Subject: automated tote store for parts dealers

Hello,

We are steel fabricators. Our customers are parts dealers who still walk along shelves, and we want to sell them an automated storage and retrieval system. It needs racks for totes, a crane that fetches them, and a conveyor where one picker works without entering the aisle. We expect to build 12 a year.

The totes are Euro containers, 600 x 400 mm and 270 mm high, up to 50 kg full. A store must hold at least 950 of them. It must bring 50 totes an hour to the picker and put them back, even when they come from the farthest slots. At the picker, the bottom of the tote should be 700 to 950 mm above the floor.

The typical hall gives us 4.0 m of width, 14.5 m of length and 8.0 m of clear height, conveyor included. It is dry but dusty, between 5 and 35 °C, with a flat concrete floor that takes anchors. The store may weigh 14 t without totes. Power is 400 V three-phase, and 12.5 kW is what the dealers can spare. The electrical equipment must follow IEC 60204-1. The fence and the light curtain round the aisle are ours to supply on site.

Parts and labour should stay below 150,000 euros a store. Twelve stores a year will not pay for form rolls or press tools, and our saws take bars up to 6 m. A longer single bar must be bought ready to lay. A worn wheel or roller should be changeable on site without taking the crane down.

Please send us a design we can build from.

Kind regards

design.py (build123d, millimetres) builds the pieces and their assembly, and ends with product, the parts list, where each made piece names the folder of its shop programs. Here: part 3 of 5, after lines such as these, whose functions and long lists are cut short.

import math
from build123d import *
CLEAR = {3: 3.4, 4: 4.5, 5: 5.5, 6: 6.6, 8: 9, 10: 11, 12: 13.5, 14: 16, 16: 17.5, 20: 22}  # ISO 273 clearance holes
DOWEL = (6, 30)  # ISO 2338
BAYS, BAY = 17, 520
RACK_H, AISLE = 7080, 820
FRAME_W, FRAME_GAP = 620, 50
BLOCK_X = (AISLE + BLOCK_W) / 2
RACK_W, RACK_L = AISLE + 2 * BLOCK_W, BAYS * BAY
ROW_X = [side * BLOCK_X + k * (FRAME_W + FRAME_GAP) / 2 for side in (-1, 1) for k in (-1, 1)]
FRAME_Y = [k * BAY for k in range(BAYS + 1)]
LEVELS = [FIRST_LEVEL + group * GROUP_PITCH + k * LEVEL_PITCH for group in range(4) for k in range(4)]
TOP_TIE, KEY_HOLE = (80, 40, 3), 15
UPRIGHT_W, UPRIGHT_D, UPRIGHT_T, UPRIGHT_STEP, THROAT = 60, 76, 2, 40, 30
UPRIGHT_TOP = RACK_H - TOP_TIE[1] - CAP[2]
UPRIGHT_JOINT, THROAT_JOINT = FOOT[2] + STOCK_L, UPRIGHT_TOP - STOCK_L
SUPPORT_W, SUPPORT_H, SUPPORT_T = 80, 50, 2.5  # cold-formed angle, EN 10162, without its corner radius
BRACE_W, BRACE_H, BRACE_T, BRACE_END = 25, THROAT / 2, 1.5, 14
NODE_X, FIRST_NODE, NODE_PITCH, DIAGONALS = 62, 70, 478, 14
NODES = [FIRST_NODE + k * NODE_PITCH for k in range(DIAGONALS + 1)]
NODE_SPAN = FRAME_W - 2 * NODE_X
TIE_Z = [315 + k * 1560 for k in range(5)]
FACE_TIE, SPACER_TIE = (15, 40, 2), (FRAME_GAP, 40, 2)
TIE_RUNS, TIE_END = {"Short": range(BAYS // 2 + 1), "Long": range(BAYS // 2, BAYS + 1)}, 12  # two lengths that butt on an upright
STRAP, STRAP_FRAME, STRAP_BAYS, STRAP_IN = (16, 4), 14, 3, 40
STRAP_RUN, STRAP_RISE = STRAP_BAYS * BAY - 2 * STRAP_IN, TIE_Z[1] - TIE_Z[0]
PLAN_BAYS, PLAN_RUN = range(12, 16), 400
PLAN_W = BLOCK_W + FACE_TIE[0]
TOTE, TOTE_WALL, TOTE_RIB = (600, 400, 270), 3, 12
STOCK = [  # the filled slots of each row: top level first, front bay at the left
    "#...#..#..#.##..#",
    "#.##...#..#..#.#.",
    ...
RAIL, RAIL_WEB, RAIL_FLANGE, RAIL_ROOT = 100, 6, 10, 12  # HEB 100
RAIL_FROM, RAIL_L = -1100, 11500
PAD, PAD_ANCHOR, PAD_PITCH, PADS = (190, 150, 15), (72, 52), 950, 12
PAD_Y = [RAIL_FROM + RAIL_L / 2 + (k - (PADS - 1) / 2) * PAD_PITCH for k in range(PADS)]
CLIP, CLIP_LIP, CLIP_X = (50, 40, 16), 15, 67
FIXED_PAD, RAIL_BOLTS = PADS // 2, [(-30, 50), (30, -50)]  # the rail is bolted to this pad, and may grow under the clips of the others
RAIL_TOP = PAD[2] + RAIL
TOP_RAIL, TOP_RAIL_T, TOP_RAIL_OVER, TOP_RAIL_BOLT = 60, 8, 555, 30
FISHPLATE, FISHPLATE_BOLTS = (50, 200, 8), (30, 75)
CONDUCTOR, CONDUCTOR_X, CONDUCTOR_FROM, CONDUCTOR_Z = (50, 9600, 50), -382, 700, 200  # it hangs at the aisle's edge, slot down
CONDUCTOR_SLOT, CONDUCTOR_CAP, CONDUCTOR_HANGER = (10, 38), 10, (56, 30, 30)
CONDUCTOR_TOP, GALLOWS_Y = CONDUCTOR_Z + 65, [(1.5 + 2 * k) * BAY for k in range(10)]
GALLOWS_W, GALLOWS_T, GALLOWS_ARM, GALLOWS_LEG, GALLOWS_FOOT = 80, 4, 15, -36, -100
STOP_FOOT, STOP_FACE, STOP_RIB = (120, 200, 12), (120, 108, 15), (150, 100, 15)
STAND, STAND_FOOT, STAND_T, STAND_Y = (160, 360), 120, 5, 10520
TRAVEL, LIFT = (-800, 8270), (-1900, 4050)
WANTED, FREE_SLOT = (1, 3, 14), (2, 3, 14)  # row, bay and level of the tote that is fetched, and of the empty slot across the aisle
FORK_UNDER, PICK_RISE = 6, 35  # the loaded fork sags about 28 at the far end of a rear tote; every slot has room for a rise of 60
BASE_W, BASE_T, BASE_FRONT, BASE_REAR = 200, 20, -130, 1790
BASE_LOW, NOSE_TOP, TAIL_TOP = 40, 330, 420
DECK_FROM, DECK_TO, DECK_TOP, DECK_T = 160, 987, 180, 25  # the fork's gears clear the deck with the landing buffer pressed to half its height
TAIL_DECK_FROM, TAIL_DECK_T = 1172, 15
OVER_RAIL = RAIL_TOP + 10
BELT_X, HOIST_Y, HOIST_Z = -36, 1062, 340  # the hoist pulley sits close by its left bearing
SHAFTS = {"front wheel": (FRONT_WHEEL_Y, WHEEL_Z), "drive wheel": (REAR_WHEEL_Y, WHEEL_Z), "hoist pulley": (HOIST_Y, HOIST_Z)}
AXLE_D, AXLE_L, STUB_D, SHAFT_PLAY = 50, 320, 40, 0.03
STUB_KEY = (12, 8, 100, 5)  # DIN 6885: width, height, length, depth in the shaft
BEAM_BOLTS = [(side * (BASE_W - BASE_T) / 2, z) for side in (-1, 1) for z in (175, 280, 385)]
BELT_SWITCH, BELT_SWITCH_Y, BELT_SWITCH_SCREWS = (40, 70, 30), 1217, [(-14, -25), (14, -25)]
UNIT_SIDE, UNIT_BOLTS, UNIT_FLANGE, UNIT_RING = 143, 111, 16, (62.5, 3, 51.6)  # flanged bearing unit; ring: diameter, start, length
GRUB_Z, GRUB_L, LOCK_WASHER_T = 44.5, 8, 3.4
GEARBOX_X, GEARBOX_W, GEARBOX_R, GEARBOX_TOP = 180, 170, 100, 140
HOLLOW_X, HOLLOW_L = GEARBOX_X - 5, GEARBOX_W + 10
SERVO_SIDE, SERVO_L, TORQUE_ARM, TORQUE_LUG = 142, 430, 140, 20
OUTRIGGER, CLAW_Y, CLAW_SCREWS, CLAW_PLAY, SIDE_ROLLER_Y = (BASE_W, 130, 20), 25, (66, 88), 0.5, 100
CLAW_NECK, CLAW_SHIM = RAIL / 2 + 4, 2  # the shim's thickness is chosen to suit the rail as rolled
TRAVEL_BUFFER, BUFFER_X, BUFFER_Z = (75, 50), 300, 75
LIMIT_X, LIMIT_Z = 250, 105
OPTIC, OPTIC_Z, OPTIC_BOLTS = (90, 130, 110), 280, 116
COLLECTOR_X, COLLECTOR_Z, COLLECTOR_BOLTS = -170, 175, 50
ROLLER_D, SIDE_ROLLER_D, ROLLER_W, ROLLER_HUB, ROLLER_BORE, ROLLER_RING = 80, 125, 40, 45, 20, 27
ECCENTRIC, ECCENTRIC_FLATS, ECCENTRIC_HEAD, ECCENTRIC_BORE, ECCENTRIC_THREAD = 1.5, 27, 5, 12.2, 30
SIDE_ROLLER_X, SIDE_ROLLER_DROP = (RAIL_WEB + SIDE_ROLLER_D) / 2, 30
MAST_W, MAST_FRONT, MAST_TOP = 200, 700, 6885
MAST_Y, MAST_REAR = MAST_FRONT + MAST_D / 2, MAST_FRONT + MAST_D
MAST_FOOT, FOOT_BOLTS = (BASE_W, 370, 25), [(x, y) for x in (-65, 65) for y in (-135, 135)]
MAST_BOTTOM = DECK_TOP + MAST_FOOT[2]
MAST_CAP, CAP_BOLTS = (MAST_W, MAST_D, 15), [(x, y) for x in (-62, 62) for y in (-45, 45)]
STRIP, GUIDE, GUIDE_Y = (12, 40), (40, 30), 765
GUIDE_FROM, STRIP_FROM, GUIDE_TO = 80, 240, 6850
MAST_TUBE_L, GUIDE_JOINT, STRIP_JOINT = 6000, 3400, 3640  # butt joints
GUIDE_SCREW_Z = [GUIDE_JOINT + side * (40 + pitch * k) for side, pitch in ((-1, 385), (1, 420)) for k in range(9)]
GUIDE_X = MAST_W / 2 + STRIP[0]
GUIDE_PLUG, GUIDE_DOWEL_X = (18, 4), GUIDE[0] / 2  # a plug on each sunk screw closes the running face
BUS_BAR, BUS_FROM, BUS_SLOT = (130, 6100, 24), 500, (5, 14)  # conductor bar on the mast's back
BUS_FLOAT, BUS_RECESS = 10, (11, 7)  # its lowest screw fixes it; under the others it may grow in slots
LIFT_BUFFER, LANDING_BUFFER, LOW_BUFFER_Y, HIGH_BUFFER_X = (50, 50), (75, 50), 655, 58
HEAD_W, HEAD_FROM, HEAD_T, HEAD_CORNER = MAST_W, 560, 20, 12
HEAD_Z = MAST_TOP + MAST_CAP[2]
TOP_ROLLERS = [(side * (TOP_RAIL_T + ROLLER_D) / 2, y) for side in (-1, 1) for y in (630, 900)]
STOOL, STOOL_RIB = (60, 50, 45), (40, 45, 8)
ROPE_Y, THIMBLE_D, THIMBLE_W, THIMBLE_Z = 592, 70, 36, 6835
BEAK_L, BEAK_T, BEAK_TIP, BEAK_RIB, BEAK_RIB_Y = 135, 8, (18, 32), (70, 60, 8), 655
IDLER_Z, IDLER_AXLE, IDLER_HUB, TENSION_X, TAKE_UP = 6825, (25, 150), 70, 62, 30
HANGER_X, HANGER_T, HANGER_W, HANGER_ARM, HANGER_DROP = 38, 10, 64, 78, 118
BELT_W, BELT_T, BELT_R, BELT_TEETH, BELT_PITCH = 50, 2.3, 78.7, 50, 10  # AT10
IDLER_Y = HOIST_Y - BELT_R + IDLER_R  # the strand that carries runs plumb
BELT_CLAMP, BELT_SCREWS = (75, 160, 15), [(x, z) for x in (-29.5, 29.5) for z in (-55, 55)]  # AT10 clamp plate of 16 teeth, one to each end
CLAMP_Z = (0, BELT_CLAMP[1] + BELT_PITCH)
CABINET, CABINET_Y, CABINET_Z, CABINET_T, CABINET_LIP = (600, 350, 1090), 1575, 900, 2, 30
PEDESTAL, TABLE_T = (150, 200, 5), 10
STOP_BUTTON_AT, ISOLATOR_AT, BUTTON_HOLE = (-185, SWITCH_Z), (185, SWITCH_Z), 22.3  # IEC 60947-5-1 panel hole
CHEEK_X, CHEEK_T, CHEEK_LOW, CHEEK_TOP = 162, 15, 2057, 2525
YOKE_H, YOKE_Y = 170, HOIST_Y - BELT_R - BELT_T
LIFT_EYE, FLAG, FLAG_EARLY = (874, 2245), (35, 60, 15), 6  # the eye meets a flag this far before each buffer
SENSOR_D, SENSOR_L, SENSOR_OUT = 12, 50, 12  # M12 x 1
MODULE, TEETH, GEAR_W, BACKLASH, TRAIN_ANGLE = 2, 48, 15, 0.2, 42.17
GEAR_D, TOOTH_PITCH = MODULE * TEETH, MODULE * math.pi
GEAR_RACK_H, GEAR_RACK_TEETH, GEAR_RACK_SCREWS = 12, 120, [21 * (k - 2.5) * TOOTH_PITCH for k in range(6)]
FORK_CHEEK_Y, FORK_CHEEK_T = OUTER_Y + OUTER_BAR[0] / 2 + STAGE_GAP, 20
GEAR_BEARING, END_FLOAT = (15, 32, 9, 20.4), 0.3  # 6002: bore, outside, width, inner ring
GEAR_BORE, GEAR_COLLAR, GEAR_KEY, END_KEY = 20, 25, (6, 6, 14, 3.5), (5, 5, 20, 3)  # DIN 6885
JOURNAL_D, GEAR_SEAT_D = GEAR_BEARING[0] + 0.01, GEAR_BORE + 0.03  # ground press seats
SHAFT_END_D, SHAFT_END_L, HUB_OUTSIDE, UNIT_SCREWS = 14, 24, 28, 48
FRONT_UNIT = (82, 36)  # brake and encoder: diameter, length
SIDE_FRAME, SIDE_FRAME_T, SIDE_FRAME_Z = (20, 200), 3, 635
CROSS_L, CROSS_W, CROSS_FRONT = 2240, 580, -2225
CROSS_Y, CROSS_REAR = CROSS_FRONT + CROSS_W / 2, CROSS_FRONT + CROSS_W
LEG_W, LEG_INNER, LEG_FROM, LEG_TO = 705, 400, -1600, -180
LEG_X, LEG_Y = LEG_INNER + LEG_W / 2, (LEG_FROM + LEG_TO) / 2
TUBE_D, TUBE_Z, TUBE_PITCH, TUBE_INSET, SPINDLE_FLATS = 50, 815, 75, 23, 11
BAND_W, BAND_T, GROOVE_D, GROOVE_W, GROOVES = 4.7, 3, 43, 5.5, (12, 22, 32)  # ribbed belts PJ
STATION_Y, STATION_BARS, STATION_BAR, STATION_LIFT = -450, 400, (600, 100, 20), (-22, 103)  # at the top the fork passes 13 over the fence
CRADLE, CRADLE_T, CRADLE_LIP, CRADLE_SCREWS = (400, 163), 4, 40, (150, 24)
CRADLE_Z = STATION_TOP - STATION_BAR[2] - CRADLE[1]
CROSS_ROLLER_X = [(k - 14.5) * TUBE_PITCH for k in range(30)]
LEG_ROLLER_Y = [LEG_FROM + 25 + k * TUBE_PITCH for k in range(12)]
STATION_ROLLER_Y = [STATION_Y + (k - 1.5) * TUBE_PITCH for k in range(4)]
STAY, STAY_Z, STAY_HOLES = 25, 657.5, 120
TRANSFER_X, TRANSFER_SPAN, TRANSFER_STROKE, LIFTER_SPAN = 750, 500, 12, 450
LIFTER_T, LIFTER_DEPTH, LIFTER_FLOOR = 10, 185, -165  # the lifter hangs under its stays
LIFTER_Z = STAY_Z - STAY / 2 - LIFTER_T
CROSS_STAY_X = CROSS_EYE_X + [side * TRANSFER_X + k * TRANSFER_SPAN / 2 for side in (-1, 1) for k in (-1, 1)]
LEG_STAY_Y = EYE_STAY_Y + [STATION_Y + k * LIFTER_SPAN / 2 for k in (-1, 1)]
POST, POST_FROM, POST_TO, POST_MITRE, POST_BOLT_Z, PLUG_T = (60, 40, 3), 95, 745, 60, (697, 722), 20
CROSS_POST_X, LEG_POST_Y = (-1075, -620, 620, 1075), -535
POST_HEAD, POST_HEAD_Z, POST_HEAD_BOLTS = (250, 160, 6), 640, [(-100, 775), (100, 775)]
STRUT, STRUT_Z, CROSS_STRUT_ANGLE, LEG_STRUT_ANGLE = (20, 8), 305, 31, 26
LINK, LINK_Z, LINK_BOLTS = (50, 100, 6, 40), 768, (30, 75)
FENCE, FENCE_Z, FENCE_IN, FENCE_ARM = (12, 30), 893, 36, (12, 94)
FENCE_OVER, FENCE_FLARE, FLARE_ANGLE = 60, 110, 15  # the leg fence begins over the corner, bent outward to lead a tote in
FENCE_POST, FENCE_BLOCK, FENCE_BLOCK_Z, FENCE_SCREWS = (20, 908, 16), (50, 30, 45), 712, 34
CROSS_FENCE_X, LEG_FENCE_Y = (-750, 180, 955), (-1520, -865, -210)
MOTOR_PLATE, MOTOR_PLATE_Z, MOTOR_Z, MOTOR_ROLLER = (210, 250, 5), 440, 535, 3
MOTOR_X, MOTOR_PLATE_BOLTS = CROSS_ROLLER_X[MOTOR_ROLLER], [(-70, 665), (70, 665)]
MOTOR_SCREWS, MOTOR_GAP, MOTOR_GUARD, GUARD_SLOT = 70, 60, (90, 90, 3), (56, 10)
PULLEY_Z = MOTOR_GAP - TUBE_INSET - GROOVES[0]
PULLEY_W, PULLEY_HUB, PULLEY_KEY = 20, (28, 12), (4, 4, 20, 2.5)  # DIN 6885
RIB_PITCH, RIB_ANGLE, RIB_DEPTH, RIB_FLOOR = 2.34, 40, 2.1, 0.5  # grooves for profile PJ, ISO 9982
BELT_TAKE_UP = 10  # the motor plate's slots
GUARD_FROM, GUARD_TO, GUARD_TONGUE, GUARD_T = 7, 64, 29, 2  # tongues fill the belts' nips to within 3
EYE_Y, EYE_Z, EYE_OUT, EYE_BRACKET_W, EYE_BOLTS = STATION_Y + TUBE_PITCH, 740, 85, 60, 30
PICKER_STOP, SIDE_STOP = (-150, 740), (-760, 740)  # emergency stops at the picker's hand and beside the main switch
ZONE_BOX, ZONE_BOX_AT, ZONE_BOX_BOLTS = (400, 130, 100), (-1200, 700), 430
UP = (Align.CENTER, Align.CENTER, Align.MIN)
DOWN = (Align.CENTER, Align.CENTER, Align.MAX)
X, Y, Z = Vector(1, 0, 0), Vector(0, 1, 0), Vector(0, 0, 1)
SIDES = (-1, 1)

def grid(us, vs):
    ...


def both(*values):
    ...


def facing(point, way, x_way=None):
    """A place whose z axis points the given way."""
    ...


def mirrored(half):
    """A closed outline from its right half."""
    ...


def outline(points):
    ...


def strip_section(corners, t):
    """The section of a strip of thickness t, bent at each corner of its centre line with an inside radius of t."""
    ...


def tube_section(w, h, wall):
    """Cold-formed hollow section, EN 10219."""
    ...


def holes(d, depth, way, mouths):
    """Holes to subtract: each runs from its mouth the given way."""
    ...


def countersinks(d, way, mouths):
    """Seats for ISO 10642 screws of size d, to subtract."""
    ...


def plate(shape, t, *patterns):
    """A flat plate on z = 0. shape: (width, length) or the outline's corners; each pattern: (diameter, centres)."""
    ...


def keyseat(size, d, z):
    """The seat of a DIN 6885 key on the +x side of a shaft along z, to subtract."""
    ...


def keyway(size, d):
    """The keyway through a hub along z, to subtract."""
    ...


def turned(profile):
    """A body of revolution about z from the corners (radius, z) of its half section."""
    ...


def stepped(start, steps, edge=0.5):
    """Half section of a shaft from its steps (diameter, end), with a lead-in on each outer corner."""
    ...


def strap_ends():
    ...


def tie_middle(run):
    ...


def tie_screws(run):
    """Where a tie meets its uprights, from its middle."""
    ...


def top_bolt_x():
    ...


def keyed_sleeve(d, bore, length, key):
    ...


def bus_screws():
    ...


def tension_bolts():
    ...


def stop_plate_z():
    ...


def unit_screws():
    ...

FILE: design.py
def make_gear_rack():
    """Teeth down, with their tips on z = 0. It begins and ends in a gap, so that it can run into the next gear."""
    count, lean = GEAR_RACK_TEETH // 2, math.tan(math.radians(20))
    mouth, floor, end, depth = TOOTH_PITCH / 4 + MODULE * lean, TOOTH_PITCH / 4 - 1.25 * MODULE * lean, count * TOOTH_PITCH, 2.25 * MODULE
    teeth = [(k * TOOTH_PITCH + u, v) for k in range(-count, count + 1) for u, v in ((-mouth, 0), (-floor, depth), (floor, depth), (mouth, 0))]
    with BuildPart() as part:
        extrude(Plane.XZ * outline([(-end, GEAR_RACK_H), (-end, depth), *teeth[2:-2], (end, depth), (end, GEAR_RACK_H)]), amount=GEAR_W / 2, both=True)
        add(holes(4, 6.5, -Z, [(x, 0, GEAR_RACK_H) for x in GEAR_RACK_SCREWS]), mode=Mode.SUBTRACT)
    return part.part


def gear_shaft_profile(front=False, rear=False):
    """Journals, gear seat and collar; +z is the fork's front, and either end may run on into a unit."""
    journal, end = FORK_CHEEK_Y + GEAR_BEARING[2], FORK_CHEEK_Y + FORK_CHEEK_T + SHAFT_END_L
    seat, stub = JOURNAL_D, SHAFT_END_D - SHAFT_PLAY
    steps = [(seat, -FORK_CHEEK_Y), (GEAR_BORE - 1, -GEAR_W / 2 - 10), (GEAR_COLLAR, -GEAR_W / 2), (GEAR_SEAT_D, GEAR_W / 2 + 2), (GEAR_BORE - 1.5, FORK_CHEEK_Y), (seat, journal)]
    return stepped(-end if rear else -journal, [(stub, -journal)] * rear + steps + [(stub, end)] * front)


def end_key_z():
    return FORK_CHEEK_Y + FORK_CHEEK_T + SHAFT_END_L / 2


def gear_shaft(front=False, rear=False):
    with BuildPart() as part:
        add(turned(gear_shaft_profile(front, rear)))
        add(keyseat(GEAR_KEY, GEAR_BORE, 0), mode=Mode.SUBTRACT)
        for z in [end_key_z()] * front + [-end_key_z()] * rear:
            add(keyseat(END_KEY, SHAFT_END_D, z), mode=Mode.SUBTRACT)
    return part.part


def make_gear_shaft():
    return gear_shaft()


def make_encoder_shaft():
    return gear_shaft(front=True)


def make_motor_shaft():
    return gear_shaft(front=True, rear=True)


def make_front_unit(boss):
    """Case of the fork's brake or encoder."""
    d, length = FRONT_UNIT
    with BuildPart() as part:
        Cylinder(d / 2, length, align=UP)
        chamfer(part.edges().sort_by(Axis.Z)[-1], 2)
        Cylinder(boss / 2, length + 8, align=UP)
        add(holes(HUB_OUTSIDE + 0.1, SHAFT_END_L + 0.4, Z, [(0, 0)]) + holes(CLEAR[5], length, Z, unit_screws()), mode=Mode.SUBTRACT)
    return part.part


def make_fork_gearmotor():
    with BuildPart() as part:
        add(plate((62, 62), 8, (CLEAR[5], unit_screws())))
        add(turned(stepped(8, [(56, 70), (58, 160), (50, 185)], 1)))
        add(holes(18, 48, X, [(0, 0, 145)]))  # socket
        add(holes(HUB_OUTSIDE + 0.1, SHAFT_END_L + 0.4, Z, [(0, 0)]), mode=Mode.SUBTRACT)
    return part.part


def make_unit_hub():
    return keyed_sleeve(HUB_OUTSIDE, SHAFT_END_D, SHAFT_END_L, END_KEY)


# ---- Conveyor
def side_frame_line():
    t, (flange, height) = SIDE_FRAME_T / 2, SIDE_FRAME
    return [(flange, height - t), (t, height - t), (t, t), (flange, t)]


def side_frame(length, rollers, posts, stays, fences, bolts, buttons=()):
    """A channel along x whose web's outside is y = 0. Places count along x; bolts are (x, height above the floor)."""
    patterns = [(BUTTON_HOLE, buttons), (CLEAR[8], grid(posts, POST_BOLT_Z) + bolts), (CLEAR[10], grid(stays, [STAY_Z])), (CLEAR[6], [(x + u, FENCE_BLOCK_Z) for x in fences for u in both(FENCE_SCREWS / 2)])]
    with BuildPart() as part:
        extrude(Plane.YZ * strip_section(side_frame_line(), SIDE_FRAME_T), amount=length / 2, both=True)
        with BuildSketch(Plane.XZ), Locations(*grid(rollers, [TUBE_Z - SIDE_FRAME_Z])):
            RegularPolygon(SPINDLE_FLATS / 2 + 0.1, 6, major_radius=False)
        extrude(amount=-SIDE_FRAME_T, mode=Mode.SUBTRACT)
        add([hole for d, centres in patterns for hole in holes(d, SIDE_FRAME_T, Y, [(x, 0, z - SIDE_FRAME_Z) for x, z in centres])], mode=Mode.SUBTRACT)
    return part.part


def link_corners():
    """x of each leg frame's inner face, and the way into its leg."""
    return [(side * LEG_X - way * (LEG_W / 2 - SIDE_FRAME_T), way) for side in SIDES for way in SIDES]


def make_front_frame():
    return side_frame(CROSS_L, CROSS_ROLLER_X, CROSS_POST_X, CROSS_STAY_X, CROSS_FENCE_X, [(MOTOR_X + x, z) for x, z in MOTOR_PLATE_BOLTS], [PICKER_STOP])


def make_rear_frame():
    bolts = [(x + way * LINK_BOLTS[0], LINK_Z) for x, way in link_corners()]
    return side_frame(CROSS_L, CROSS_ROLLER_X, CROSS_POST_X, CROSS_STAY_X, [], bolts)


def leg_frame(hand):
    rollers, posts, stays, fences, link = ([hand * (y - LEG_Y) for y in ys] for ys in (LEG_ROLLER_Y + STATION_ROLLER_Y, [LEG_POST_Y], LEG_STAY_Y, LEG_FENCE_Y, [CROSS_REAR + LINK_BOLTS[1]]))
    eye = [(hand * (EYE_Y + y - LEG_Y), EYE_Z - LINK_BOLTS[0]) for y in both(EYE_BOLTS / 2)]
    bolts, buttons = grid(link, [LINK_Z]) + eye + [(posts[0] + u, z) for u, z in POST_HEAD_BOLTS], []
    if hand < 0:
        bolts += [(LEG_Y - ZONE_BOX_AT[0] + u, ZONE_BOX_AT[1]) for u in both(ZONE_BOX_BOLTS / 2)]
        buttons = [(LEG_Y - SIDE_STOP[0], SIDE_STOP[1])]
    return side_frame(LEG_TO - LEG_FROM, rollers, posts, stays, fences, bolts, buttons)


def finger_guard(*zones):
    """A comb under the frame's top flange, with a tongue inside each belt. y counts from the web's outside."""
    gaps = [x + TUBE_PITCH / 2 for rollers in zones for x in rollers[:-1]]
    half, root = GUARD_TONGUE / 2, SIDE_FRAME[0]
    tongues = [corner for x in gaps for corner in ((x - half, root), (x - half, GUARD_TO), (x + half, GUARD_TO), (x + half, root))]
    return plate([(gaps[0] - half, GUARD_FROM), *tongues[1:-1], (gaps[-1] + half, GUARD_FROM)], GUARD_T)


def make_cross_finger_guard():
    return finger_guard(CROSS_ROLLER_X)


def make_leg_finger_guard():
    return finger_guard(*([y - LEG_Y for y in rollers] for rollers in (LEG_ROLLER_Y, STATION_ROLLER_Y)))


def make_left_frame():
    return leg_frame(-1)


def make_right_frame():
    return leg_frame(1)


def stay(width):
    length = width - 2 * SIDE_FRAME_T
    with BuildPart() as part:
        Box(length, STAY, STAY)
        add(holes(CLEAR[8], STAY, Z, [(x, 0, -STAY / 2) for x in both(STAY_HOLES / 2)]) + holes(SENSOR_D, STAY, Z, [(0, 0, -STAY / 2)]), mode=Mode.SUBTRACT)
        for side in SIDES:
            add(holes(10, 22, X * -side, [(side * length / 2, 0, 0)]), mode=Mode.SUBTRACT)
    return part.part


def make_cross_stay():
    return stay(CROSS_W)


def make_leg_stay():
    return stay(LEG_W)


def groove_z(width, k):
    return width / 2 - TUBE_INSET - GROOVES[k]


def make_roller_tube(width):
    """A tube with a bearing cap in each end and three grooves for ribbed belts."""
    length = width - 2 * TUBE_INSET
    with BuildPart() as part:
        Cylinder(TUBE_D / 2, length)
        with Locations(*[(0, 0, groove_z(width, k)) for k in range(3)]):
            Cylinder(TUBE_D / 2, GROOVE_W, mode=Mode.SUBTRACT)
            Cylinder(GROOVE_D / 2, GROOVE_W)
        with Locations((0, 0, -25)):
            Cylinder(TUBE_D / 2 - 1.5, length - 90, mode=Mode.SUBTRACT)
        Hole(7.55)
    return part.part


def make_roller_spindle(width):
    with BuildPart() as part:
        with BuildSketch():
            RegularPolygon(SPINDLE_FLATS / 2, 6, major_radius=False)
        extrude(amount=width / 2 + 1, both=True)
        Cylinder(7.5, width - 2 * SIDE_FRAME_T - 0.4)
    return part.part


def make_ribbed_belt(span):
    # The belt's two ribs, and the vees that take them in the bought rollers, are left off
    with BuildPart() as part:
        with BuildSketch(), Locations((span / 2, 0)):
            SlotCenterToCenter(span, GROOVE_D + 2 * BAND_T)
            SlotCenterToCenter(span, GROOVE_D, mode=Mode.SUBTRACT)
        extrude(amount=BAND_W / 2, both=True)
    return part.part


def make_conveyor_post():
    """Its top is cut at a slant, which lays open the wall at y = 0 that is bolted to the frame."""
    with BuildPart() as part:
        extrude(Pos(0, -POST[1] / 2, POST_FROM) * tube_section(*POST), amount=POST_TO - POST_FROM)
        split(bisect_by=Plane(Pos(0, 0, POST_TO) * Rot(POST_MITRE, 0, 0)), keep=Keep.BOTTOM)
        add(holes(CLEAR[8], POST[2], -Y, [(0, 0, z) for z in POST_BOLT_Z]), mode=Mode.SUBTRACT)
    return part.part


def make_post_head():
    """Welded round the top of a leg's post, it spreads the post's hold along the frame."""
    width, height, t = POST_HEAD
    slot, top = POST[0] / 2, POST_HEAD_Z + height
    shape = mirrored([(slot, POST_TO), (slot, POST_HEAD_Z), (slot + 15, POST_HEAD_Z), (width / 2, top - 35), (width / 2, top)])
    return plate(shape, t, (CLEAR[8], POST_HEAD_BOLTS))


def make_post_plug():
    return plate(POST[:2], PLUG_T, (16, [(0, 0)]))


def make_levelling_foot():
    with BuildPart() as part:
        add(turned([(0, 0), (58, 0), (58, 8), (45, 18), (16, 28), (12, 40), (8, 40), (8, 130), (0, 130)]))
        add(holes(CLEAR[8], 40, Z, [(0, 44)]), mode=Mode.SUBTRACT)  # for a floor anchor
    return part.part


def strut(span, angle):
    """A flat bar along x, cut to butt on two posts."""
    half, skew = span / 2 / math.cos(math.radians(angle)), STRUT[0] / 2 * math.tan(math.radians(angle))
    return plate([(-half - skew, -STRUT[0] / 2), (half - skew, -STRUT[0] / 2), (half + skew, STRUT[0] / 2), (-half + skew, STRUT[0] / 2)], STRUT[1])


def make_cross_strut():
    return strut(CROSS_W, CROSS_STRUT_ANGLE)


def make_leg_strut():
    return strut(LEG_W, LEG_STRUT_ANGLE)


def angle_bracket(width, bolts, hole, out):
    """A length of angle: bolt holes in its short leg, along x, and one hole in its long leg."""
    short, long, t, _ = LINK
    with BuildPart() as part:
        with BuildSketch():
            Rectangle(short, t, align=Align.MIN)
            Rectangle(t, long, align=Align.MIN)
        extrude(amount=width / 2, both=True)
        add(holes(CLEAR[8], t, Y, [(LINK_BOLTS[0], 0, z) for z in bolts]) + holes(hole, t, X, [(0, out, 0)]), mode=Mode.SUBTRACT)
    return part.part


def make_frame_link():
    return angle_bracket(LINK[3], [0], CLEAR[8], LINK_BOLTS[1])


def make_eye_bracket():
    return angle_bracket(EYE_BRACKET_W, both(EYE_BOLTS / 2), SENSOR_D, EYE_OUT)


def make_fence_block():
    with BuildPart() as part:
        Box(*FENCE_BLOCK)
        Hole(FENCE_POST[2] / 2)
        add(holes(CLEAR[6], FENCE_BLOCK[1], Y, [(x, -FENCE_BLOCK[1] / 2, 0) for x in both(FENCE_SCREWS / 2)]), mode=Mode.SUBTRACT)
        add(holes(6, FENCE_BLOCK[1], -Y, [(0, 0, 0)]), mode=Mode.SUBTRACT)
    return part.part


def fence_post_profile():
    return stepped(FENCE_BLOCK_Z - FENCE_BLOCK[2] / 2 - FENCE_Z, [(FENCE_POST[2] - 0.05, FENCE_BLOCK_Z + FENCE_BLOCK[2] / 2 - FENCE_Z), (FENCE_POST[0], FENCE_POST[1] - FENCE_Z)])


def make_fence_post():
    d, top, _ = FENCE_POST
    with BuildPart() as part:
        add(turned(fence_post_profile()))
        add(holes(FENCE_ARM[0] + 0.2, 2 * d, Y, [(0, -d, 0)]), mode=Mode.SUBTRACT)
        add(holes(6, top - FENCE_Z, Z, [(0, 0, 0)]), mode=Mode.SUBTRACT)
    return part.part


def make_fence_knob():
    """Its stud's tip is the origin."""
    stud = FENCE_POST[1] - FENCE_Z - FENCE_ARM[0] / 2 + 3
    with BuildPart() as part:
        Cylinder(3, stud, align=UP)
        with BuildSketch(Plane.XY.offset(stud)):
            Circle(20)
            with PolarLocations(23, 6):
                Circle(7, mode=Mode.SUBTRACT)
        extrude(amount=14)
    return part.part


def make_fence_arm():
    with BuildPart() as part:
        Cylinder(FENCE_ARM[0] / 2, FENCE_ARM[1], align=UP)
    return part.part


def make_cross_fence():
    with BuildPart() as part:
        Box(CROSS_L, *FENCE)
    return part.part


def leg_fence_line():
    half = (LEG_TO - LEG_FROM + FENCE_OVER) / 2
    return [(half, 0), (FENCE_FLARE - half, 0), (-half, -FENCE_FLARE * math.tan(math.radians(FLARE_ANGLE)))]


def make_leg_fence():
    with BuildPart() as part:
        extrude(strip_section(leg_fence_line(), FENCE[0]), amount=FENCE[1] / 2, both=True)
    return part.part


def motor_screws():
    return grid(both(MOTOR_SCREWS / 2), both(MOTOR_SCREWS / 2))

def make_motor_plate():
    width, height, t = MOTOR_PLATE
    low = MOTOR_PLATE_Z - MOTOR_Z
    shape = mirrored([(width / 2 - 20, low), (width / 2, low + 20), (width / 2, low + height - 5)])
    with BuildPart() as part:
        add(plate(shape, t, (CLEAR[6], motor_screws()), (20, [(0, 0)])))
        with BuildSketch(), Locations(*[(x, z - MOTOR_Z) for x, z in MOTOR_PLATE_BOLTS]):
            SlotCenterToCenter(BELT_TAKE_UP, CLEAR[8], rotation=90)
        extrude(amount=t, mode=Mode.SUBTRACT)
    return part.part


def make_motor_guard():
    """Spaces the motor off its plate and shuts the pulley in; the belt leaves by the slot."""
    with BuildPart() as part:
        extrude(tube_section(*MOTOR_GUARD), amount=MOTOR_GAP)
        with BuildSketch(Plane.XZ), Locations((0, PULLEY_Z)):
            SlotOverall(*GUARD_SLOT)
        extrude(amount=-MOTOR_GUARD[1], mode=Mode.SUBTRACT)
    return part.part


def make_conveyor_motor():
    with BuildPart() as part:
        Box(90, 90, 65, align=DOWN)
        fillet(part.edges().filter_by(Axis.Z), 6)
        Cylinder(42, 190, align=DOWN)
        add(holes(12.1, 30, -Z, [(0, 0)]) + holes(6, 14, -Z, motor_screws()), mode=Mode.SUBTRACT)
    return part.part


def make_conveyor_motor_shaft():
    with BuildPart() as part:
        add(turned(stepped(-29.9, [(12 - SHAFT_PLAY, MOTOR_GAP)])))
        add(keyseat(PULLEY_KEY, 12, PULLEY_Z + PULLEY_HUB[1] / 2), mode=Mode.SUBTRACT)
    return part.part


def motor_pulley_profile():
    r, end = GROOVE_D / 2, PULLEY_W / 2 + PULLEY_HUB[1]
    mouth = RIB_FLOOR / 2 + RIB_DEPTH * math.tan(math.radians(RIB_ANGLE / 2))
    vees = [(r - depth, z + u) for z in both(RIB_PITCH / 2) for u, depth in mirrored([(-mouth, 0), (-RIB_FLOOR / 2, RIB_DEPTH)])]
    return [(6, -PULLEY_W / 2), (r, -PULLEY_W / 2), *vees, (r, PULLEY_W / 2), (PULLEY_HUB[0] / 2, PULLEY_W / 2), (PULLEY_HUB[0] / 2, end), (6, end)]


def make_motor_pulley():
    with BuildPart() as part:
        add(turned(motor_pulley_profile()))
        add([keyway(PULLEY_KEY, 12), *holes(5, PULLEY_HUB[0], -X, [(0, 0, (PULLEY_W + PULLEY_HUB[1]) / 2)])], mode=Mode.SUBTRACT)
    return part.part


def make_transfer_case():
    with BuildPart() as part:
        Box(TRANSFER_SPAN + 40, 440, 80, align=UP)
        add(holes(8, 18, Z, grid(both(TRANSFER_SPAN / 2), both(STAY_HOLES / 2))), mode=Mode.SUBTRACT)
        add(holes(40.1, 70, -Z, [(x, 0, 80) for x in both(150)]), mode=Mode.SUBTRACT)
        add(holes(50.1, 10 + TRANSFER_STROKE, Z, [(x, 0, 10) for x in both(150)]), mode=Mode.SUBTRACT)
    return part.part


def make_transfer_blades():
    """Three belt blades on a table that rises between the rollers."""
    with BuildPart() as part:
        with Locations(*[(x, 0, 10) for x in both(150)]):
            Cylinder(20, 75, align=UP)
            Cylinder(25, 10, align=UP)
        with Locations((0, 0, 85)):
            Box(360, 400, 8, align=UP)
        with BuildSketch(*[Plane.YZ.offset(k * 2 * TUBE_PITCH) for k in (-1, 0, 1)]), Locations((0, 126)):
            RectangleRounded(440, 72, 20)
        extrude(amount=9, both=True)
    return part.part


def lifter_stroke():
    return STATION_LIFT[1] - STATION_LIFT[0]


def make_lifter_case():
    floors = [(x, 0, LIFTER_FLOOR) for x in both(45)]
    with BuildPart() as part:
        add(plate((STAY_HOLES + 40, LIFTER_SPAN + STAY), LIFTER_T, (8, grid(both(STAY_HOLES / 2), both(LIFTER_SPAN / 2)))))
        Box(150, 110, LIFTER_DEPTH, align=DOWN)
        add(holes(25.1, LIFTER_T - LIFTER_FLOOR, Z, floors), mode=Mode.SUBTRACT)
        add(holes(32.1, 10 + lifter_stroke(), Z, floors), mode=Mode.SUBTRACT)
    return part.part


def make_lifter_table():
    low, top = LIFTER_FLOOR - STATION_LIFT[0], CRADLE_Z - LIFTER_Z
    with BuildPart() as part:
        with Locations(*[(x, 0, low) for x in both(45)]):
            Cylinder(12.5, top - low, align=UP)
            Cylinder(16, 10, align=UP)
        with Locations((0, 0, top - 9)):
            add(plate((150, 130), 9, (8, grid(both(45), both(45)))))
    return part.part


def cradle_line():
    y, top = STATION_BARS / 2, CRADLE[1] - CRADLE_T / 2
    return mirrored([(y + CRADLE_LIP, top), (y, top), (y, CRADLE_T / 2)])[::-1]


def make_station_cradle():
    with BuildPart() as part:
        extrude(Plane.YZ * strip_section(cradle_line(), CRADLE_T), amount=CRADLE[0] / 2, both=True)
        add(holes(CLEAR[8], CRADLE_T, Z, grid(both(45), both(45))), mode=Mode.SUBTRACT)
        add(holes(CLEAR[6], CRADLE_T, -Z, [(x, y, CRADLE[1]) for x, y in grid(both(CRADLE_SCREWS[0]), both(STATION_BARS / 2 + CRADLE_SCREWS[1]))]), mode=Mode.SUBTRACT)
    return part.part


def make_station_bar():
    mouths = [(x, CRADLE_SCREWS[1], 0) for x in both(CRADLE_SCREWS[0])]
    with BuildPart() as part:
        Box(*STATION_BAR, align=DOWN)
        add(holes(CLEAR[6], STATION_BAR[2], -Z, mouths), mode=Mode.SUBTRACT)
        add(countersinks(6, -Z, mouths), mode=Mode.SUBTRACT)
    return part.part


def make_zone_box():
    """Its lid carries the lockable main switch and the buttons for start, stop and reset."""
    with BuildPart() as part:
        add(plate((ZONE_BOX_BOLTS + 30, 60), 3, (CLEAR[8], grid(both(ZONE_BOX_BOLTS / 2), [0]))))
        Box(*ZONE_BOX, align=UP)
        with Locations((130, 0, ZONE_BOX[2])):
            Cylinder(26, 12, align=UP)
            Box(12, 50, 28, align=UP)
        add(holes(28, 10, Z, [(x, 0, ZONE_BOX[2]) for x in (-140, -90, -40)]))
    return part.part


# ---- Places, bodies, joins and order of assembly
AT, BODIES, JOINS, JOINTS, COUPLES, STOPS, DRIVES = {}, {"store": []}, [], [], [], [], []


def put(name, body, *places):
    """Puts copies of a piece on a body, and gives their names."""
    first = len(AT.setdefault(name, [])) + 1
    AT[name] += places
    names = [f"{name}-{first + k}" for k in range(len(places))]
    BODIES.setdefault(body, []).extend(names)
    return names


def place_of(copy):
    name, _, number = copy.rpartition("-")
    return AT[name][int(number) - 1]


def every(*names):
    return [f"{name}-{k + 1}" for name in names for k in range(len(AT[name]))]


def copies(name, piece):
    return [place * piece for place in AT[name]]


def on(parents, *places):
    """The same places on each of several copies."""
    return [place_of(parent) * place for parent in parents for place in places]


def spots(centres, z=0, under=False):
    return [Pos(x, y, z) * Rot(180 * under, 0, 0) for x, y in centres]


def numbers(vector):
    return [round(v, 3) + 0.0 for v in vector]


def join(how, firsts, seconds):
    """Joins each of firsts to the one of seconds that it belongs to."""
    JOINS.extend([first, seconds[k * len(seconds) // len(firsts)], how] for k, first in enumerate(firsts))


def step(names, way=None, travel=100):
    return [{"put": names, "from": numbers(way), "travel": travel} if way else {"put": names}]


def along(names, travel=80, way=Z):
    """Steps in which each copy comes in along an axis of its own."""
    ways = {}
    for name in names:
        place = place_of(name)
        ways.setdefault(tuple(numbers((place * Pos(way)).position - place.position)), []).append(name)
    return [{"put": group, "from": list(way), "travel": travel} for way, group in ways.items()]


def aside(name, steps, way=None, travel=100):
    return [{"group": name, "steps": steps}, *step(["@" + name], way, travel)]


def slide(name, parent, body, at, axis, stroke, **more):
    JOINTS.append({"name": name, "type": "slide", "on": parent, "moves": body, "at": numbers(at), "axis": numbers(axis), "range": list(stroke), **more})


def hinge(name, parent, place):
    JOINTS.append({"name": name, "type": "hinge", "on": parent, "moves": name, "at": numbers(place.position), "axis": numbers(Plane(place).z_dir)})


def couple(follows, drive, between=None, **how):
    COUPLES.append({"follows": follows, "drive": drive, **how} | ({"between": between} if between else {}))


def stop(joint, at, first, second):
    STOPS.append({"joint": joint, "at": at, "between": [first, second]})


def drive(joint, by, rated, peak, speed, brake=False):
    DRIVES.append({"joint": joint, "by": by, "rated": rated, "peak": peak, "speed": speed, "brake": brake})


def fit_ladders(side):
    """The welded ladders of one block: four uprights with foot and cap, and the supports across them. Gives the throats, each shelf's supports, and the steps."""
    rows = [x for x in ROW_X if x * side > 0]
    places = [Pos(x, y, 0) * Rot(0, 0, turn) * Pos(-FRAME_W / 2, 0, 0) for y in FRAME_Y for x in rows for turn in (0, 180)]
    lower, upper, short, long = (put(name, "store", *[place * facing((0, 0, 0), X, Z) for place in places]) for name in ("Lower upright", "Upper upright", "Lower throat", "Upper throat"))
    feet, caps = (put(name, "store", *[place * Pos(UPRIGHT_D / 2, 0, z) for place in places]) for name, z in (("Foot plate", 0), ("Cap plate", UPRIGHT_TOP)))
    for firsts, seconds in ((upper, lower), (short, lower), (long, lower), (long, upper), (feet, lower), (caps, upper)):
        join("weld", firsts, seconds)
    steps, shelves = step(lower) + step(upper, Z, 30) + along(short, 30) + along(long, 30) + step(feet, -Z, 30) + step(caps, Z, 30), {}
    for end, way in enumerate((1, -1)):
        supports = []
        for bay, level in grid(range(BAYS), LEVELS):
            support = put("Tote support", "store", facing((side * BLOCK_X, (bay + end) * BAY + way * UPRIGHT_W / 2, level), Z, X * way))
            join("weld", (lower if level < UPRIGHT_JOINT else upper)[4 * (bay + end):][:4], support)
            shelves.setdefault((bay, level), []).extend(support)
            supports += support
        steps += step(supports, Y * way, 30)
    throats = {(x, right, high): (long if high else short)[k::4] for k, (x, right) in enumerate(grid(rows, (False, True))) for high in (False, True)}
    return throats, shelves, aside(f"ladders {SIDES.index(side) + 1}", steps)


def fit_braces(x, throats):
    """The bracing of one row. Each brace is let down steeply between the supports, and swung about its lower end into the throats.
    Two braces fill a throat, each with its back on one flange, so that their rivet works in shear alone."""
    out, steps, members = X * math.copysign(1, x), [], []
    frames = [facing((x, y, 0), Z, out) for y in FRAME_Y]
    nodes = [Vector(side * NODE_SPAN / 2, 0, z) for side, z in [(-1, NODES[0]), *(((-1) ** k, z) for k, z in enumerate(NODES)), (-1, NODES[-1])]]
    for k, (low, high) in enumerate(zip(nodes, nodes[1:])):
        run, face = high - low, -Y if k % 2 else Y
        braces = put("Diagonal brace" if run.Z else "Level brace", "store", *[frame * facing((low + high - face * THROAT) / 2, face, tuple(run)) for frame in frames])
        ahead, slope = out * math.copysign(1, run.X), math.degrees(math.atan2(run.Z, NODE_SPAN))
        swing = {"at": numbers((frames[0] * Pos(low)).position), "axis": numbers(ahead.cross(Z)), "angle": round(60 - slope)}
        steps.append({"put": braces, "turn": swing, "path": [numbers(ahead * 70), [0, 0, RACK_H + BRACE_W - low.Z]]})
        members.append(braces)
    for end, place, way in ((0, 0, Y), (-1, len(nodes), -Y)):
        spacers = put("Brace spacer", "store", *[frame * facing(nodes[end] + way * (BRACE_T - THROAT / 2), way) for frame in frames])
        steps.append({"put": spacers, "path": [numbers(out * 50), numbers(way * out.X * 200), [0, 0, RACK_H]]})
        members.insert(place, spacers)
    fixing = []
    for node, below, above in zip(nodes, members, members[1:]):
        rivets = put("Brace rivet", "store", *[frame * facing(node + Y * out.X * (THROAT / 2 + UPRIGHT_T), Y * out.X) for frame in frames])
        for held in (throats[x, node.X * x > 0, node.Z > THROAT_JOINT], below, above):
            join("stake", rivets, held)
        fixing += rivets
    return steps + along(fixing, 60)


def fit_ties(side):
    """The ties along one block: between its rows, screwed from the side where the braces leave more room, and on both faces."""
    steps, x = [], side * BLOCK_X
    for turn in (180, 0):
        steps += step(put("Spacer tie", "store", *[Pos(x, RACK_L / 2, z) * Rot(0, 0, turn) for z in TIE_Z]), Y, RACK_L + 100)
    ways = [side * (1 if round((z - FIRST_NODE) / NODE_PITCH) % 2 == 0 else -1) for z in TIE_Z]
    steps += along(put("Tie screw", "store", *[facing((x + way * (FRAME_GAP / 2 + UPRIGHT_T), y, z), X * way) for way, z in zip(ways, TIE_Z) for y in FRAME_Y]), 100)
    width, _, wall = FACE_TIE
    for run in TIE_RUNS:
        ties = put(f"{run} face tie", "store", *[Pos(x, tie_middle(run), z) * Rot(0, turn, 0) * Pos(PLAN_W / 2, 0, 0) for turn in (0, 180) for z in TIE_Z])
        steps += along(ties, 12, X) + along(put("Tie screw", "store", *on(ties, *[facing((wall - width / 2, y, 0), X) for y in tie_screws(run)])), width + 12)
    return steps + along(put("Earth screw", "store", facing((side * AISLE / 2, -TIE_END, TIE_Z[0]), X * -side)), 20)


def fit_block(side):
    out = X * side
    throats, shelves, steps = fit_ladders(side)
    steps += [s for x in ROW_X if x * side > 0 for s in fit_braces(x, throats)]
    steps = aside(f"braced ladders {SIDES.index(side) + 1}", steps, out, 100) + fit_ties(side)
    plan = put("Plan brace", "store", *[facing((side * BLOCK_X, (bay + 0.5) * BAY, z + FACE_TIE[1] / 2), Z, (PLAN_W, PLAN_RUN, 0)) for bay, z in grid(PLAN_BAYS, TIE_Z[1:])])
    steps += step(plan, Z, 30) + along(put("Tie screw", "store", *on(plan, *spots(grid([0, *both(math.hypot(PLAN_W, PLAN_RUN) / 2)], [0]), BRACE_T))), 35)
    loading = []
    for x in sorted((x for x in ROW_X if x * side > 0), key=abs):
        totes = []
        for (bay, level), supports in shelves.items():
            slot = (ROW_X.index(x), bay, LEVELS.index(level))
            if STOCK[-1 - slot[2]][bay] == "#" and slot != FREE_SLOT:
                place, wanted = Pos(x, (bay + 0.5) * BAY, level + SUPPORT_T), slot == WANTED
                totes += put("Tote", "wanted tote" if wanted else "store", place)
                if wanted:
                    slide("tote", "store", "wanted tote", place.position, Vector(-x, 0, PICK_RISE).normalized(), (0, round(2 * math.hypot(x, PICK_RISE), 2)), loose=True)
                else:
                    JOINS.extend([totes[-1], support, "rests"] for support in supports)
        loading.append({"put": totes, "path": [[0, 0, 20], [side * (RACK_W + TOTE[0]) / 2 - x, 0, 0]]})
    middles = [(way, (side * (RACK_W / 2 + FACE_TIE[0]), STRAP_FRAME * BAY + way * STRAP_BAYS * BAY / 2, z + STRAP_RISE / 2)) for way, z in grid(SIDES, TIE_Z[:-1])]
    straps = put("Back strap", "store", *[facing(middle, out, (0, -way * STRAP_RUN, STRAP_RISE)) for way, middle in middles])
    return steps, loading + step(straps, out, 20) + along(put("Tie screw", "store", *on(straps, *spots(strap_ends(), STRAP[1]))), 15)


def fit_roof():
    ties = put("Top tie", "store", *[Pos(0, y, RACK_H - TOP_TIE[1] / 2) for y in FRAME_Y])
    front, rear = (put(f"{end} top rail", "store", Pos(-TOP_RAIL_T / 2, RACK_L / 2, RACK_H - TOP_TIE[1]) * Rot(180, 0, 0)) for end in ("Front", "Rear"))
    fishplate = put("Fishplate", "store", Pos(TOP_RAIL_BOLT, RACK_L / 2, RACK_H - TOP_TIE[1]))
    splice = step(fishplate, Z) + along(put("Fishplate bolt", "store", *on(fishplate, *spots(grid([0], both(*FISHPLATE_BOLTS)), FISHPLATE[2]))), 60)
    bolts = put("Top bolt", "store", *on(ties, *spots(grid(top_bolt_x()[:-1], [0]), TOP_TIE[2] - TOP_TIE[1] / 2)))
    hangers = put("Top bolt", "store", *on(ties, Pos(TOP_RAIL_BOLT, 0, TOP_TIE[2] - TOP_TIE[1] / 2)))
    return step(ties, Z) + along(bolts, 60) + step(front, -Y, RACK_L) + step(rear, Y, RACK_L) + along(hangers, 60) + splice


def fit_track():
    anchor = put("Anchor pad", "store", Pos(0, PAD_Y[FIXED_PAD], 0))
    pads = put("Rail pad", "store", *[Pos(0, y, 0) for y in PAD_Y if y != PAD_Y[FIXED_PAD]]) + anchor
    rail = put("Floor rail", "store", Pos(0, RAIL_FROM, RAIL_TOP - RAIL / 2))
    clips = put("Rail clip", "store", *on(pads, *[Rot(0, 0, turn) * Pos(CLIP_X, 0, PAD[2]) for turn in (0, 180)]))
    screws = put("Clip screw", "store", *on(clips, Pos(0, 0, CLIP[2])))
    fixing = [{"put": put("Rail bolt", "store", *on(anchor, Pos(x, y, PAD[2] + RAIL_FLANGE))), "path": [[0, 0, 25], [3 * x, 0, 0]]} for x, y in RAIL_BOLTS]
    conductor = put("Conductor rail", "store", Pos(CONDUCTOR_X, CONDUCTOR_FROM, CONDUCTOR_Z))
    stands = put("Conductor stand", "store", *[facing((CONDUCTOR_X, y, 0), Z, -Y) for y in GALLOWS_Y])
    bolts = put("Hanger bolt", "store", *on(stands, Pos(0, 0, CONDUCTOR_TOP + GALLOWS_T)))
    return step(pads) + step(rail, Z) + fixing + along(clips, 40, X) + along(screws, 40) + step(stands, Z) + step(conductor, X) + along(bolts, 25)


def fit_aisle_ends():
    steps = []
    for y, turn in ((BASE_REAR - TRAVEL_BUFFER[1] + TRAVEL[0], 180), (BASE_REAR + BASE_T + TRAVEL_BUFFER[1] + TRAVEL[1], 0)):
        for x in both(BUFFER_X):
            place = Pos(x, y, 0) * Rot(0, 0, turn)
            foot = put("Stop foot", "store", place * Pos(0, STOP_FOOT[1] / 2 - STOP_FACE[2], 0))
            face = put("Stop face", "store", place * facing((0, 0, STOP_FOOT[2] + STOP_FACE[1] / 2), Y))
            brace_rib = put("Stop rib", "store", place * facing((-STOP_RIB[2] / 2, STOP_FACE[2], STOP_FOOT[2]), X))
            join("weld", face + brace_rib, foot)
            join("weld", brace_rib, face)
            steps += aside("end " + foot[0].lower(), step(foot) + step(face, Z) + step(brace_rib, Z), Plane(place).y_dir)
    stand = put("Optic stand", "store", Pos(0, STAND_Y, 0))
    steps += step(stand, Z) + fit_optic("store", facing((0, STAND_Y, OPTIC_Z), -Y))
    return steps + along(put("Frame nut", "store", *[facing((x, STAND_Y + STAND_T, OPTIC_Z), Y) for x in both(OPTIC_BOLTS / 2)]), 25)


def fit_optic(body, place):
    unit = put("Optical unit", body, place)
    return along(unit) + along(put("Unit screw", body, *on(unit, *spots(grid(both(OPTIC_BOLTS / 2), [0]), 8))), 30)


def fit_rollers(kind, parent, places, guides=(), bolt="Roller bolt", behind=0):
    """Guide rollers on eccentrics. Each place lies on the mounting face, with x toward the bolt. behind: the wall through which the bolt comes, if it does."""
    steps = []
    for k, place in enumerate(places):
        name = f"{kind.lower()} {len(AT.get(kind, [])) + 1}"
        wheel = put(kind, name, place)
        steps += along(wheel + put(kind + " bearing", parent, place), 50)
        hinge(name, parent, place * Pos(0, 0, ROLLER_HUB / 2))
        if guides:
            couple(name, "lift", [wheel[0], guides[k * len(guides) // len(places)]], friction=True)
    eccentrics = put("Tapped eccentric" if behind else "Eccentric", parent, *[place * Pos(0, 0, ROLLER_HUB) for place in places])
    if behind:
        return steps + along(eccentrics, 50) + along(put("Cheek roller bolt", parent, *on(eccentrics, *spots([(ECCENTRIC, 0)], -ROLLER_HUB - behind, True))), 45)
    return steps + along(eccentrics, 50) + along(put(bolt, parent, *on(eccentrics, Pos(ECCENTRIC, 0, ECCENTRIC_HEAD))), 105)


def fit_axle(name):
    """A wheel or the hoist pulley, locked on its shaft between two flanged bearing units."""
    place, hoist = facing((0, *SHAFTS[name]), X), name == "hoist pulley"
    ends = [place * Rot(0, turn, 0) for turn in (0, 180)]
    hinge(name, "crane", place)
    seat = Pos(BELT_X * hoist, 0, 0)
    wheel = put("Hoist pulley" if hoist else "Crane wheel", name, seat * place)
    if not hoist:
        couple(name, "travel", [wheel[0], "Floor rail-1"], friction=True)
    shaft = put("Wheel axle" if name == "front wheel" else "Drive shaft", name, place)
    cones = put("Locking assembly", name, seat * ends[1])
    join("clamp", cones + cones, shaft + wheel)
    steps = step(wheel, {"front wheel": -Z, "drive wheel": Y, "hoist pulley": Z}[name], 350) + along(shaft, 300) + along(cones, 200)
    for end in ends:
        housing = put("Bearing housing", "crane", end * Pos(0, 0, BASE_W / 2))
        insert = put("Bearing insert", name, *on(housing, Pos(0, 0, UNIT_RING[1])))
        steps += along(housing + insert, 270) + along(put("Grub screw", name, *on(insert, facing((-AXLE_D / 2 - GRUB_L, 0, GRUB_Z), -X))), 20)
        steps += along(put("Bearing bolt", "crane", *on(housing, *spots(grid(both(UNIT_BOLTS / 2), both(UNIT_BOLTS / 2)), UNIT_FLANGE))), 40)
    if name != "front wheel":
        steps += along(put("Stub key", name, place * Pos(STUB_D / 2 - STUB_KEY[3], 0, HOLLOW_X + HOLLOW_L / 2)), 20, X)
        case, hollow = ("Hoist gearmotor", "Hoist hollow shaft") if hoist else ("Gearmotor", "Hollow shaft")
        steps += along(put(case, "crane", place * Pos(0, 0, GEARBOX_X)) + put(hollow, name, place * Pos(0, 0, HOLLOW_X)), 200)
        steps += step(put("Torque post", "crane", place * Pos(TORQUE_ARM, 0, BASE_W / 2)), Z, 60)
        steps += along(put("Torque bolt", "crane", place * Pos(TORQUE_ARM, 0, GEARBOX_X + TORQUE_LUG)), 130)
        washer = put("Shaft washer", name, place * Pos(0, 0, HOLLOW_X + HOLLOW_L))
        lock = put("Lock washer", name, *on(washer, Pos(0, 0, 6)))
        steps += along(washer) + along(lock) + along(put("Bearing bolt", name, *on(lock, Pos(0, 0, LOCK_WASHER_T))))
    return steps


def fit_base():
    rear = BASE_REAR + BASE_T
    slide("travel", "store", "crane", (0, MAST_Y, RAIL_TOP), Y, TRAVEL)
    sides = put("Base side", "crane", facing((-BASE_W / 2, 0, 0), X), facing((BASE_W / 2 - BASE_T, 0, 0), X))
    deck = put("Base deck", "crane", Pos(0, MAST_Y, DECK_TOP - DECK_T))
    nose = put("Nose plate", "crane", facing((0, BASE_FRONT, 0), -Y))
    beam = put("Buffer beam", "crane", facing((0, rear, 0), -Y))
    tail = put("Tail deck", "crane", Pos(0, CABINET_Y, TAIL_TOP))
    outriggers = put("Outrigger", "crane", facing((0, BASE_FRONT - BASE_T, OVER_RAIL), Z, -X), Pos(0, rear, OVER_RAIL))
    pedestal = put("Pedestal", "crane", Pos(0, CABINET_Y, (TAIL_TOP + TAIL_DECK_T + CABINET_Z - TABLE_T) / 2))
    table = put("Cabinet table", "crane", Pos(0, CABINET_Y, CABINET_Z - TABLE_T))
    for side in sides:
        join("weld", deck + nose + tail, [side])
    join("weld", outriggers + pedestal + table, nose + beam + tail + pedestal)
    steps = step(deck) + step(sides, -Z, 300) + step(nose, -Y) + step(outriggers[:1], -Y)
    steps += [s for names in (tail, pedestal, table) for s in step(names, Z)]
    for name in SHAFTS:
        steps += fit_axle(name)
    steps += aside("rear wall", step(beam) + step(outriggers[1:], Y), Y) + along(put("Beam bolt", "crane", *on(beam, *spots(BEAM_BOLTS, 0, True))), 45)
    spacers = put("Roller spacer", "crane", *on(outriggers, *spots(grid(both(SIDE_ROLLER_X), [SIDE_ROLLER_Y + ECCENTRIC]), 0, True)))
    rollers = on(outriggers, *[facing((x, SIDE_ROLLER_Y, -SIDE_ROLLER_DROP), -Z, Y) for x in both(SIDE_ROLLER_X)])
    steps += along(spacers) + fit_rollers("Side roller", "crane", rollers, bolt="Side roller bolt")
    shims = put("Claw shim", "crane", *on(outriggers, *[Pos(0, CLAW_Y, -CLAW_SHIM) * Rot(0, 0, turn) for turn in (0, 180)]))
    claws = put("Claw", "crane", *on(shims, facing((0, BASE_T / 2, 0), -Y)))
    steps += along(shims, 100, X) + along(claws, 100, X) + along(put("Claw screw", "crane", *on(outriggers, *spots(grid(both(*CLAW_SCREWS), [CLAW_Y]), OUTRIGGER[2]))), 40)
    after = along(put("Front buffer", "crane", *[facing((x, BASE_REAR, BUFFER_Z), -Y) for x in both(BUFFER_X)]), 40)
    after += along(put("Rear buffer", "crane", *[facing((x, rear, BUFFER_Z), Y) for x in both(BUFFER_X)]), 40)
    after += along(put("Sensor", "crane", facing((LIMIT_X, BASE_REAR, LIMIT_Z), -Y), facing((-LIMIT_X, rear, LIMIT_Z), Y)), 45)
    collector = put("Collector", "crane", facing((COLLECTOR_X, rear, COLLECTOR_Z), Y, -X))
    after += [{"put": collector, "path": [[0, 0, -CONDUCTOR_SLOT[1]], [0, 100, 0]]}]
    after += along(put("Unit screw", "crane", *on(collector, *spots(grid([0], both(COLLECTOR_BOLTS / 2)), 8))), 30)
    stop("travel", TRAVEL[0], "Front buffer-1", "Stop face-1")
    stop("travel", TRAVEL[1], "Rear buffer-1", "Stop face-3")
    drive("travel", ["Gearmotor-1", "Hollow shaft-1"], 2120, 4500, 2000, True)
    return aside("base", steps, -Y, rear + 200 - RAIL_FROM) + after + fit_optic("crane", facing((0, rear, OPTIC_Z), Y, -X))


def fit_mast():
    middle, hands = Pos(0, MAST_Y, 0), [Rot(0, 0, turn) for turn in (0, 180)]
    mast = put("Mast tube", "crane", middle * Pos(0, 0, MAST_BOTTOM + MAST_TUBE_L / 2))
    top = put("Mast top", "crane", middle * Pos(0, 0, (MAST_BOTTOM + MAST_TUBE_L + MAST_TOP) / 2))
    foot = put("Mast foot", "crane", middle * Pos(0, 0, DECK_TOP))
    cap = put("Mast cap", "crane", middle * Pos(0, 0, MAST_TOP))
    sides = [Pos(0, GUIDE_Y, 0) * hand for hand in hands]
    bars = [put(name, "crane", *[side * Pos(x, 0, z) for side in sides]) for name, x, z in (
        ("Lower strip", MAST_W / 2, STRIP_FROM), ("Upper strip", MAST_W / 2, STRIP_JOINT), ("Lower guide", GUIDE_X, GUIDE_FROM), ("Upper guide", GUIDE_X, GUIDE_JOINT))]
    seats = [side * facing((GUIDE_X + GUIDE[0] - GUIDE_PLUG[1], 0, z), X) for z in sorted(GUIDE_SCREW_Z) for side in sides]
    screws, plugs = (put(name, "crane", *seats) for name in ("Guide screw", "Guide plug"))
    dowels = put("Dowel", "crane", *on(bars[3], Pos(GUIDE_DOWEL_X, 0, -DOWEL[1] / 2)))
    join("press", dowels, bars[2])
    for k, lengths in enumerate(zip(bars[2], bars[3])):
        join("press", plugs[k::2], lengths)
    join("weld", foot + top + bars[0] + bars[1], mast)
    join("weld", cap + bars[1], top)
    heights = [LIFT_EYE[1] + end + way * (FLAG[1] / 2 - FLAG_EARLY) for end, way in zip(LIFT, SIDES)]
    flags = put("Limit flag", "crane", *[facing((-(MAST_W + FLAG[0]) / 2, LIFT_EYE[0] - FLAG[2] / 2, z), Y) for z in heights])
    join("weld", flags, mast + top)
    steps = step(mast) + step(foot, -Z) + step(top, Z) + step(cap, Z) + step(flags, -X) + [s for names in bars[:3] for s in along(names, 50, X)]
    steps += along(dowels, 20) + along(bars[3], 20) + along(screws, 60) + along(plugs, 10)
    conductor = put("Mast conductor", "crane", facing((0, MAST_REAR, BUS_FROM), Y, -X))
    wiring = along(conductor, 30) + along(put("Conductor screw", "crane", *on(conductor, *spots(bus_screws(), BUS_BAR[2] - BUS_RECESS[1]))), 40)
    bolts = put("Mast bolt", "crane", *on(foot, *spots(FOOT_BOLTS, MAST_FOOT[2])))
    fittings = put("Landing buffer", "crane", Pos(0, LOW_BUFFER_Y, MAST_BOTTOM)) + put("Rope tensioner", "crane", Pos(0, ROPE_Y, DECK_TOP))
    return [{"group": "mast", "steps": steps}, {"put": ["@mast"], "path": [[0, 0, 30], [0, -20, 0], [0, 0, 400]]}] + along(bolts, 60) + along(fittings, 30) + wiring


def fit_head():
    head = put("Head plate", "crane", Pos(0, MAST_Y, HEAD_Z))
    hangers = put("Idler hanger", "crane", *[facing((BELT_X + x, IDLER_Y, HEAD_Z), X) for x in (-HANGER_X - HANGER_T, HANGER_X)])
    plates = put("Stop plate", "crane", *[Pos(BELT_X + x, YOKE_Y - CHEEK_T / 2, stop_plate_z()) for x in both(HIGH_BUFFER_X)])
    beaks = put("Head beak", "crane", *[facing((x, HEAD_FROM, HEAD_Z), X) for x in (-THIMBLE_W / 2 - BEAK_T, THIMBLE_W / 2)])
    ribs = put("Head rib", "crane", *[Pos(0, BEAK_RIB_Y, HEAD_Z) * Rot(0, 0, turn) * facing((THIMBLE_W / 2 + BEAK_T, -BEAK_RIB[2] / 2, 0), Y) for turn in (180, 0)])
    stools = put("Roller stool", "crane", *[Pos(x, y + ECCENTRIC, HEAD_Z + HEAD_T) for x, y in TOP_ROLLERS])
    knees = put("Stool rib", "crane", *on(stools[::2], facing((STOOL_RIB[2] / 2, -STOOL[1] / 2, 0), -X, -Y)))
    join("weld", hangers + beaks + ribs + stools + knees, head)
    join("weld", plates + ribs + knees, hangers + beaks + stools[::2])
    steps = step(head) + step(hangers + beaks, -Z) + step(plates + ribs, -Z) + step(stools, Z) + step(knees, Z)
    idler = facing((BELT_X, IDLER_Y, IDLER_Z), X)
    hinge("idler pulley", "crane", idler)
    steps += step(put("Idler pulley", "idler pulley", idler) + put("Idler bearing", "crane", idler * Pos(0, 0, 0.2 - HANGER_X)), Y, 200)
    steps += along(put("Idler axle", "crane", idler), 200) + step(put("Jam nut", "crane", *spots(tension_bolts(), HEAD_Z, True)), Y, 120)
    steps += along(put("Tension bolt", "crane", *spots(tension_bolts(), HEAD_Z + HEAD_T)), 150)
    steps += along(put("Lift buffer", "crane", *on(plates, *spots([(0, 0)], 0, True))), 30)
    thimble = put("Thimble", "crane", facing((0, ROPE_Y + THIMBLE_D / 2, THIMBLE_Z), X))
    grip = THIMBLE_W / 2 + BEAK_T
    steps += step(thimble, -Z) + along(put("Thimble bolt", "crane", *on(thimble, Pos(0, 0, grip)))) + along(put("Thimble nut", "crane", *on(thimble, *spots([(0, 0)], -grip, True))), 30)
    steps += fit_rollers("Guide roller", "crane", [facing((x, y, HEAD_Z + HEAD_T + STOOL[2]), Z, Y) for x, y in TOP_ROLLERS])
    return aside("head", steps, Z, 450) + along(put("Head bolt", "crane", *on(head, *spots(CAP_BOLTS, HEAD_T))), 45)


def fit_belt():
    belt = put("Lift belt", "crane", facing((BELT_X, HOIST_Y, HOIST_Z), X))
    clamp = put("Belt clamp", "carriage", *[facing((BELT_X, YOKE_Y, CHEEK_TOP - YOKE_H / 2 + z), Y) for z in CLAMP_Z])
    switch = put("Belt switch", "crane", Pos(BELT_X, BELT_SWITCH_Y, TAIL_TOP + TAIL_DECK_T))
    couple("hoist pulley", "lift", ["Hoist pulley-1", clamp[0]], belt=belt[0], ratio=-360 / (BELT_TEETH * BELT_PITCH))
    couple("idler pulley", "hoist pulley", ["Idler pulley-1", "Hoist pulley-1"], belt=belt[0])
    steps = [{"put": belt, "in_place": "threaded"}] + along(clamp, 30) + along(put("Clamp screw", "carriage", *on(clamp, *spots(BELT_SCREWS, BELT_CLAMP[2]))), 40)
    return steps + step(switch, Y, 20) + along(put("Long flange screw", "crane", *on(switch, *spots(BELT_SWITCH_SCREWS, BELT_SWITCH[2]))), 50)
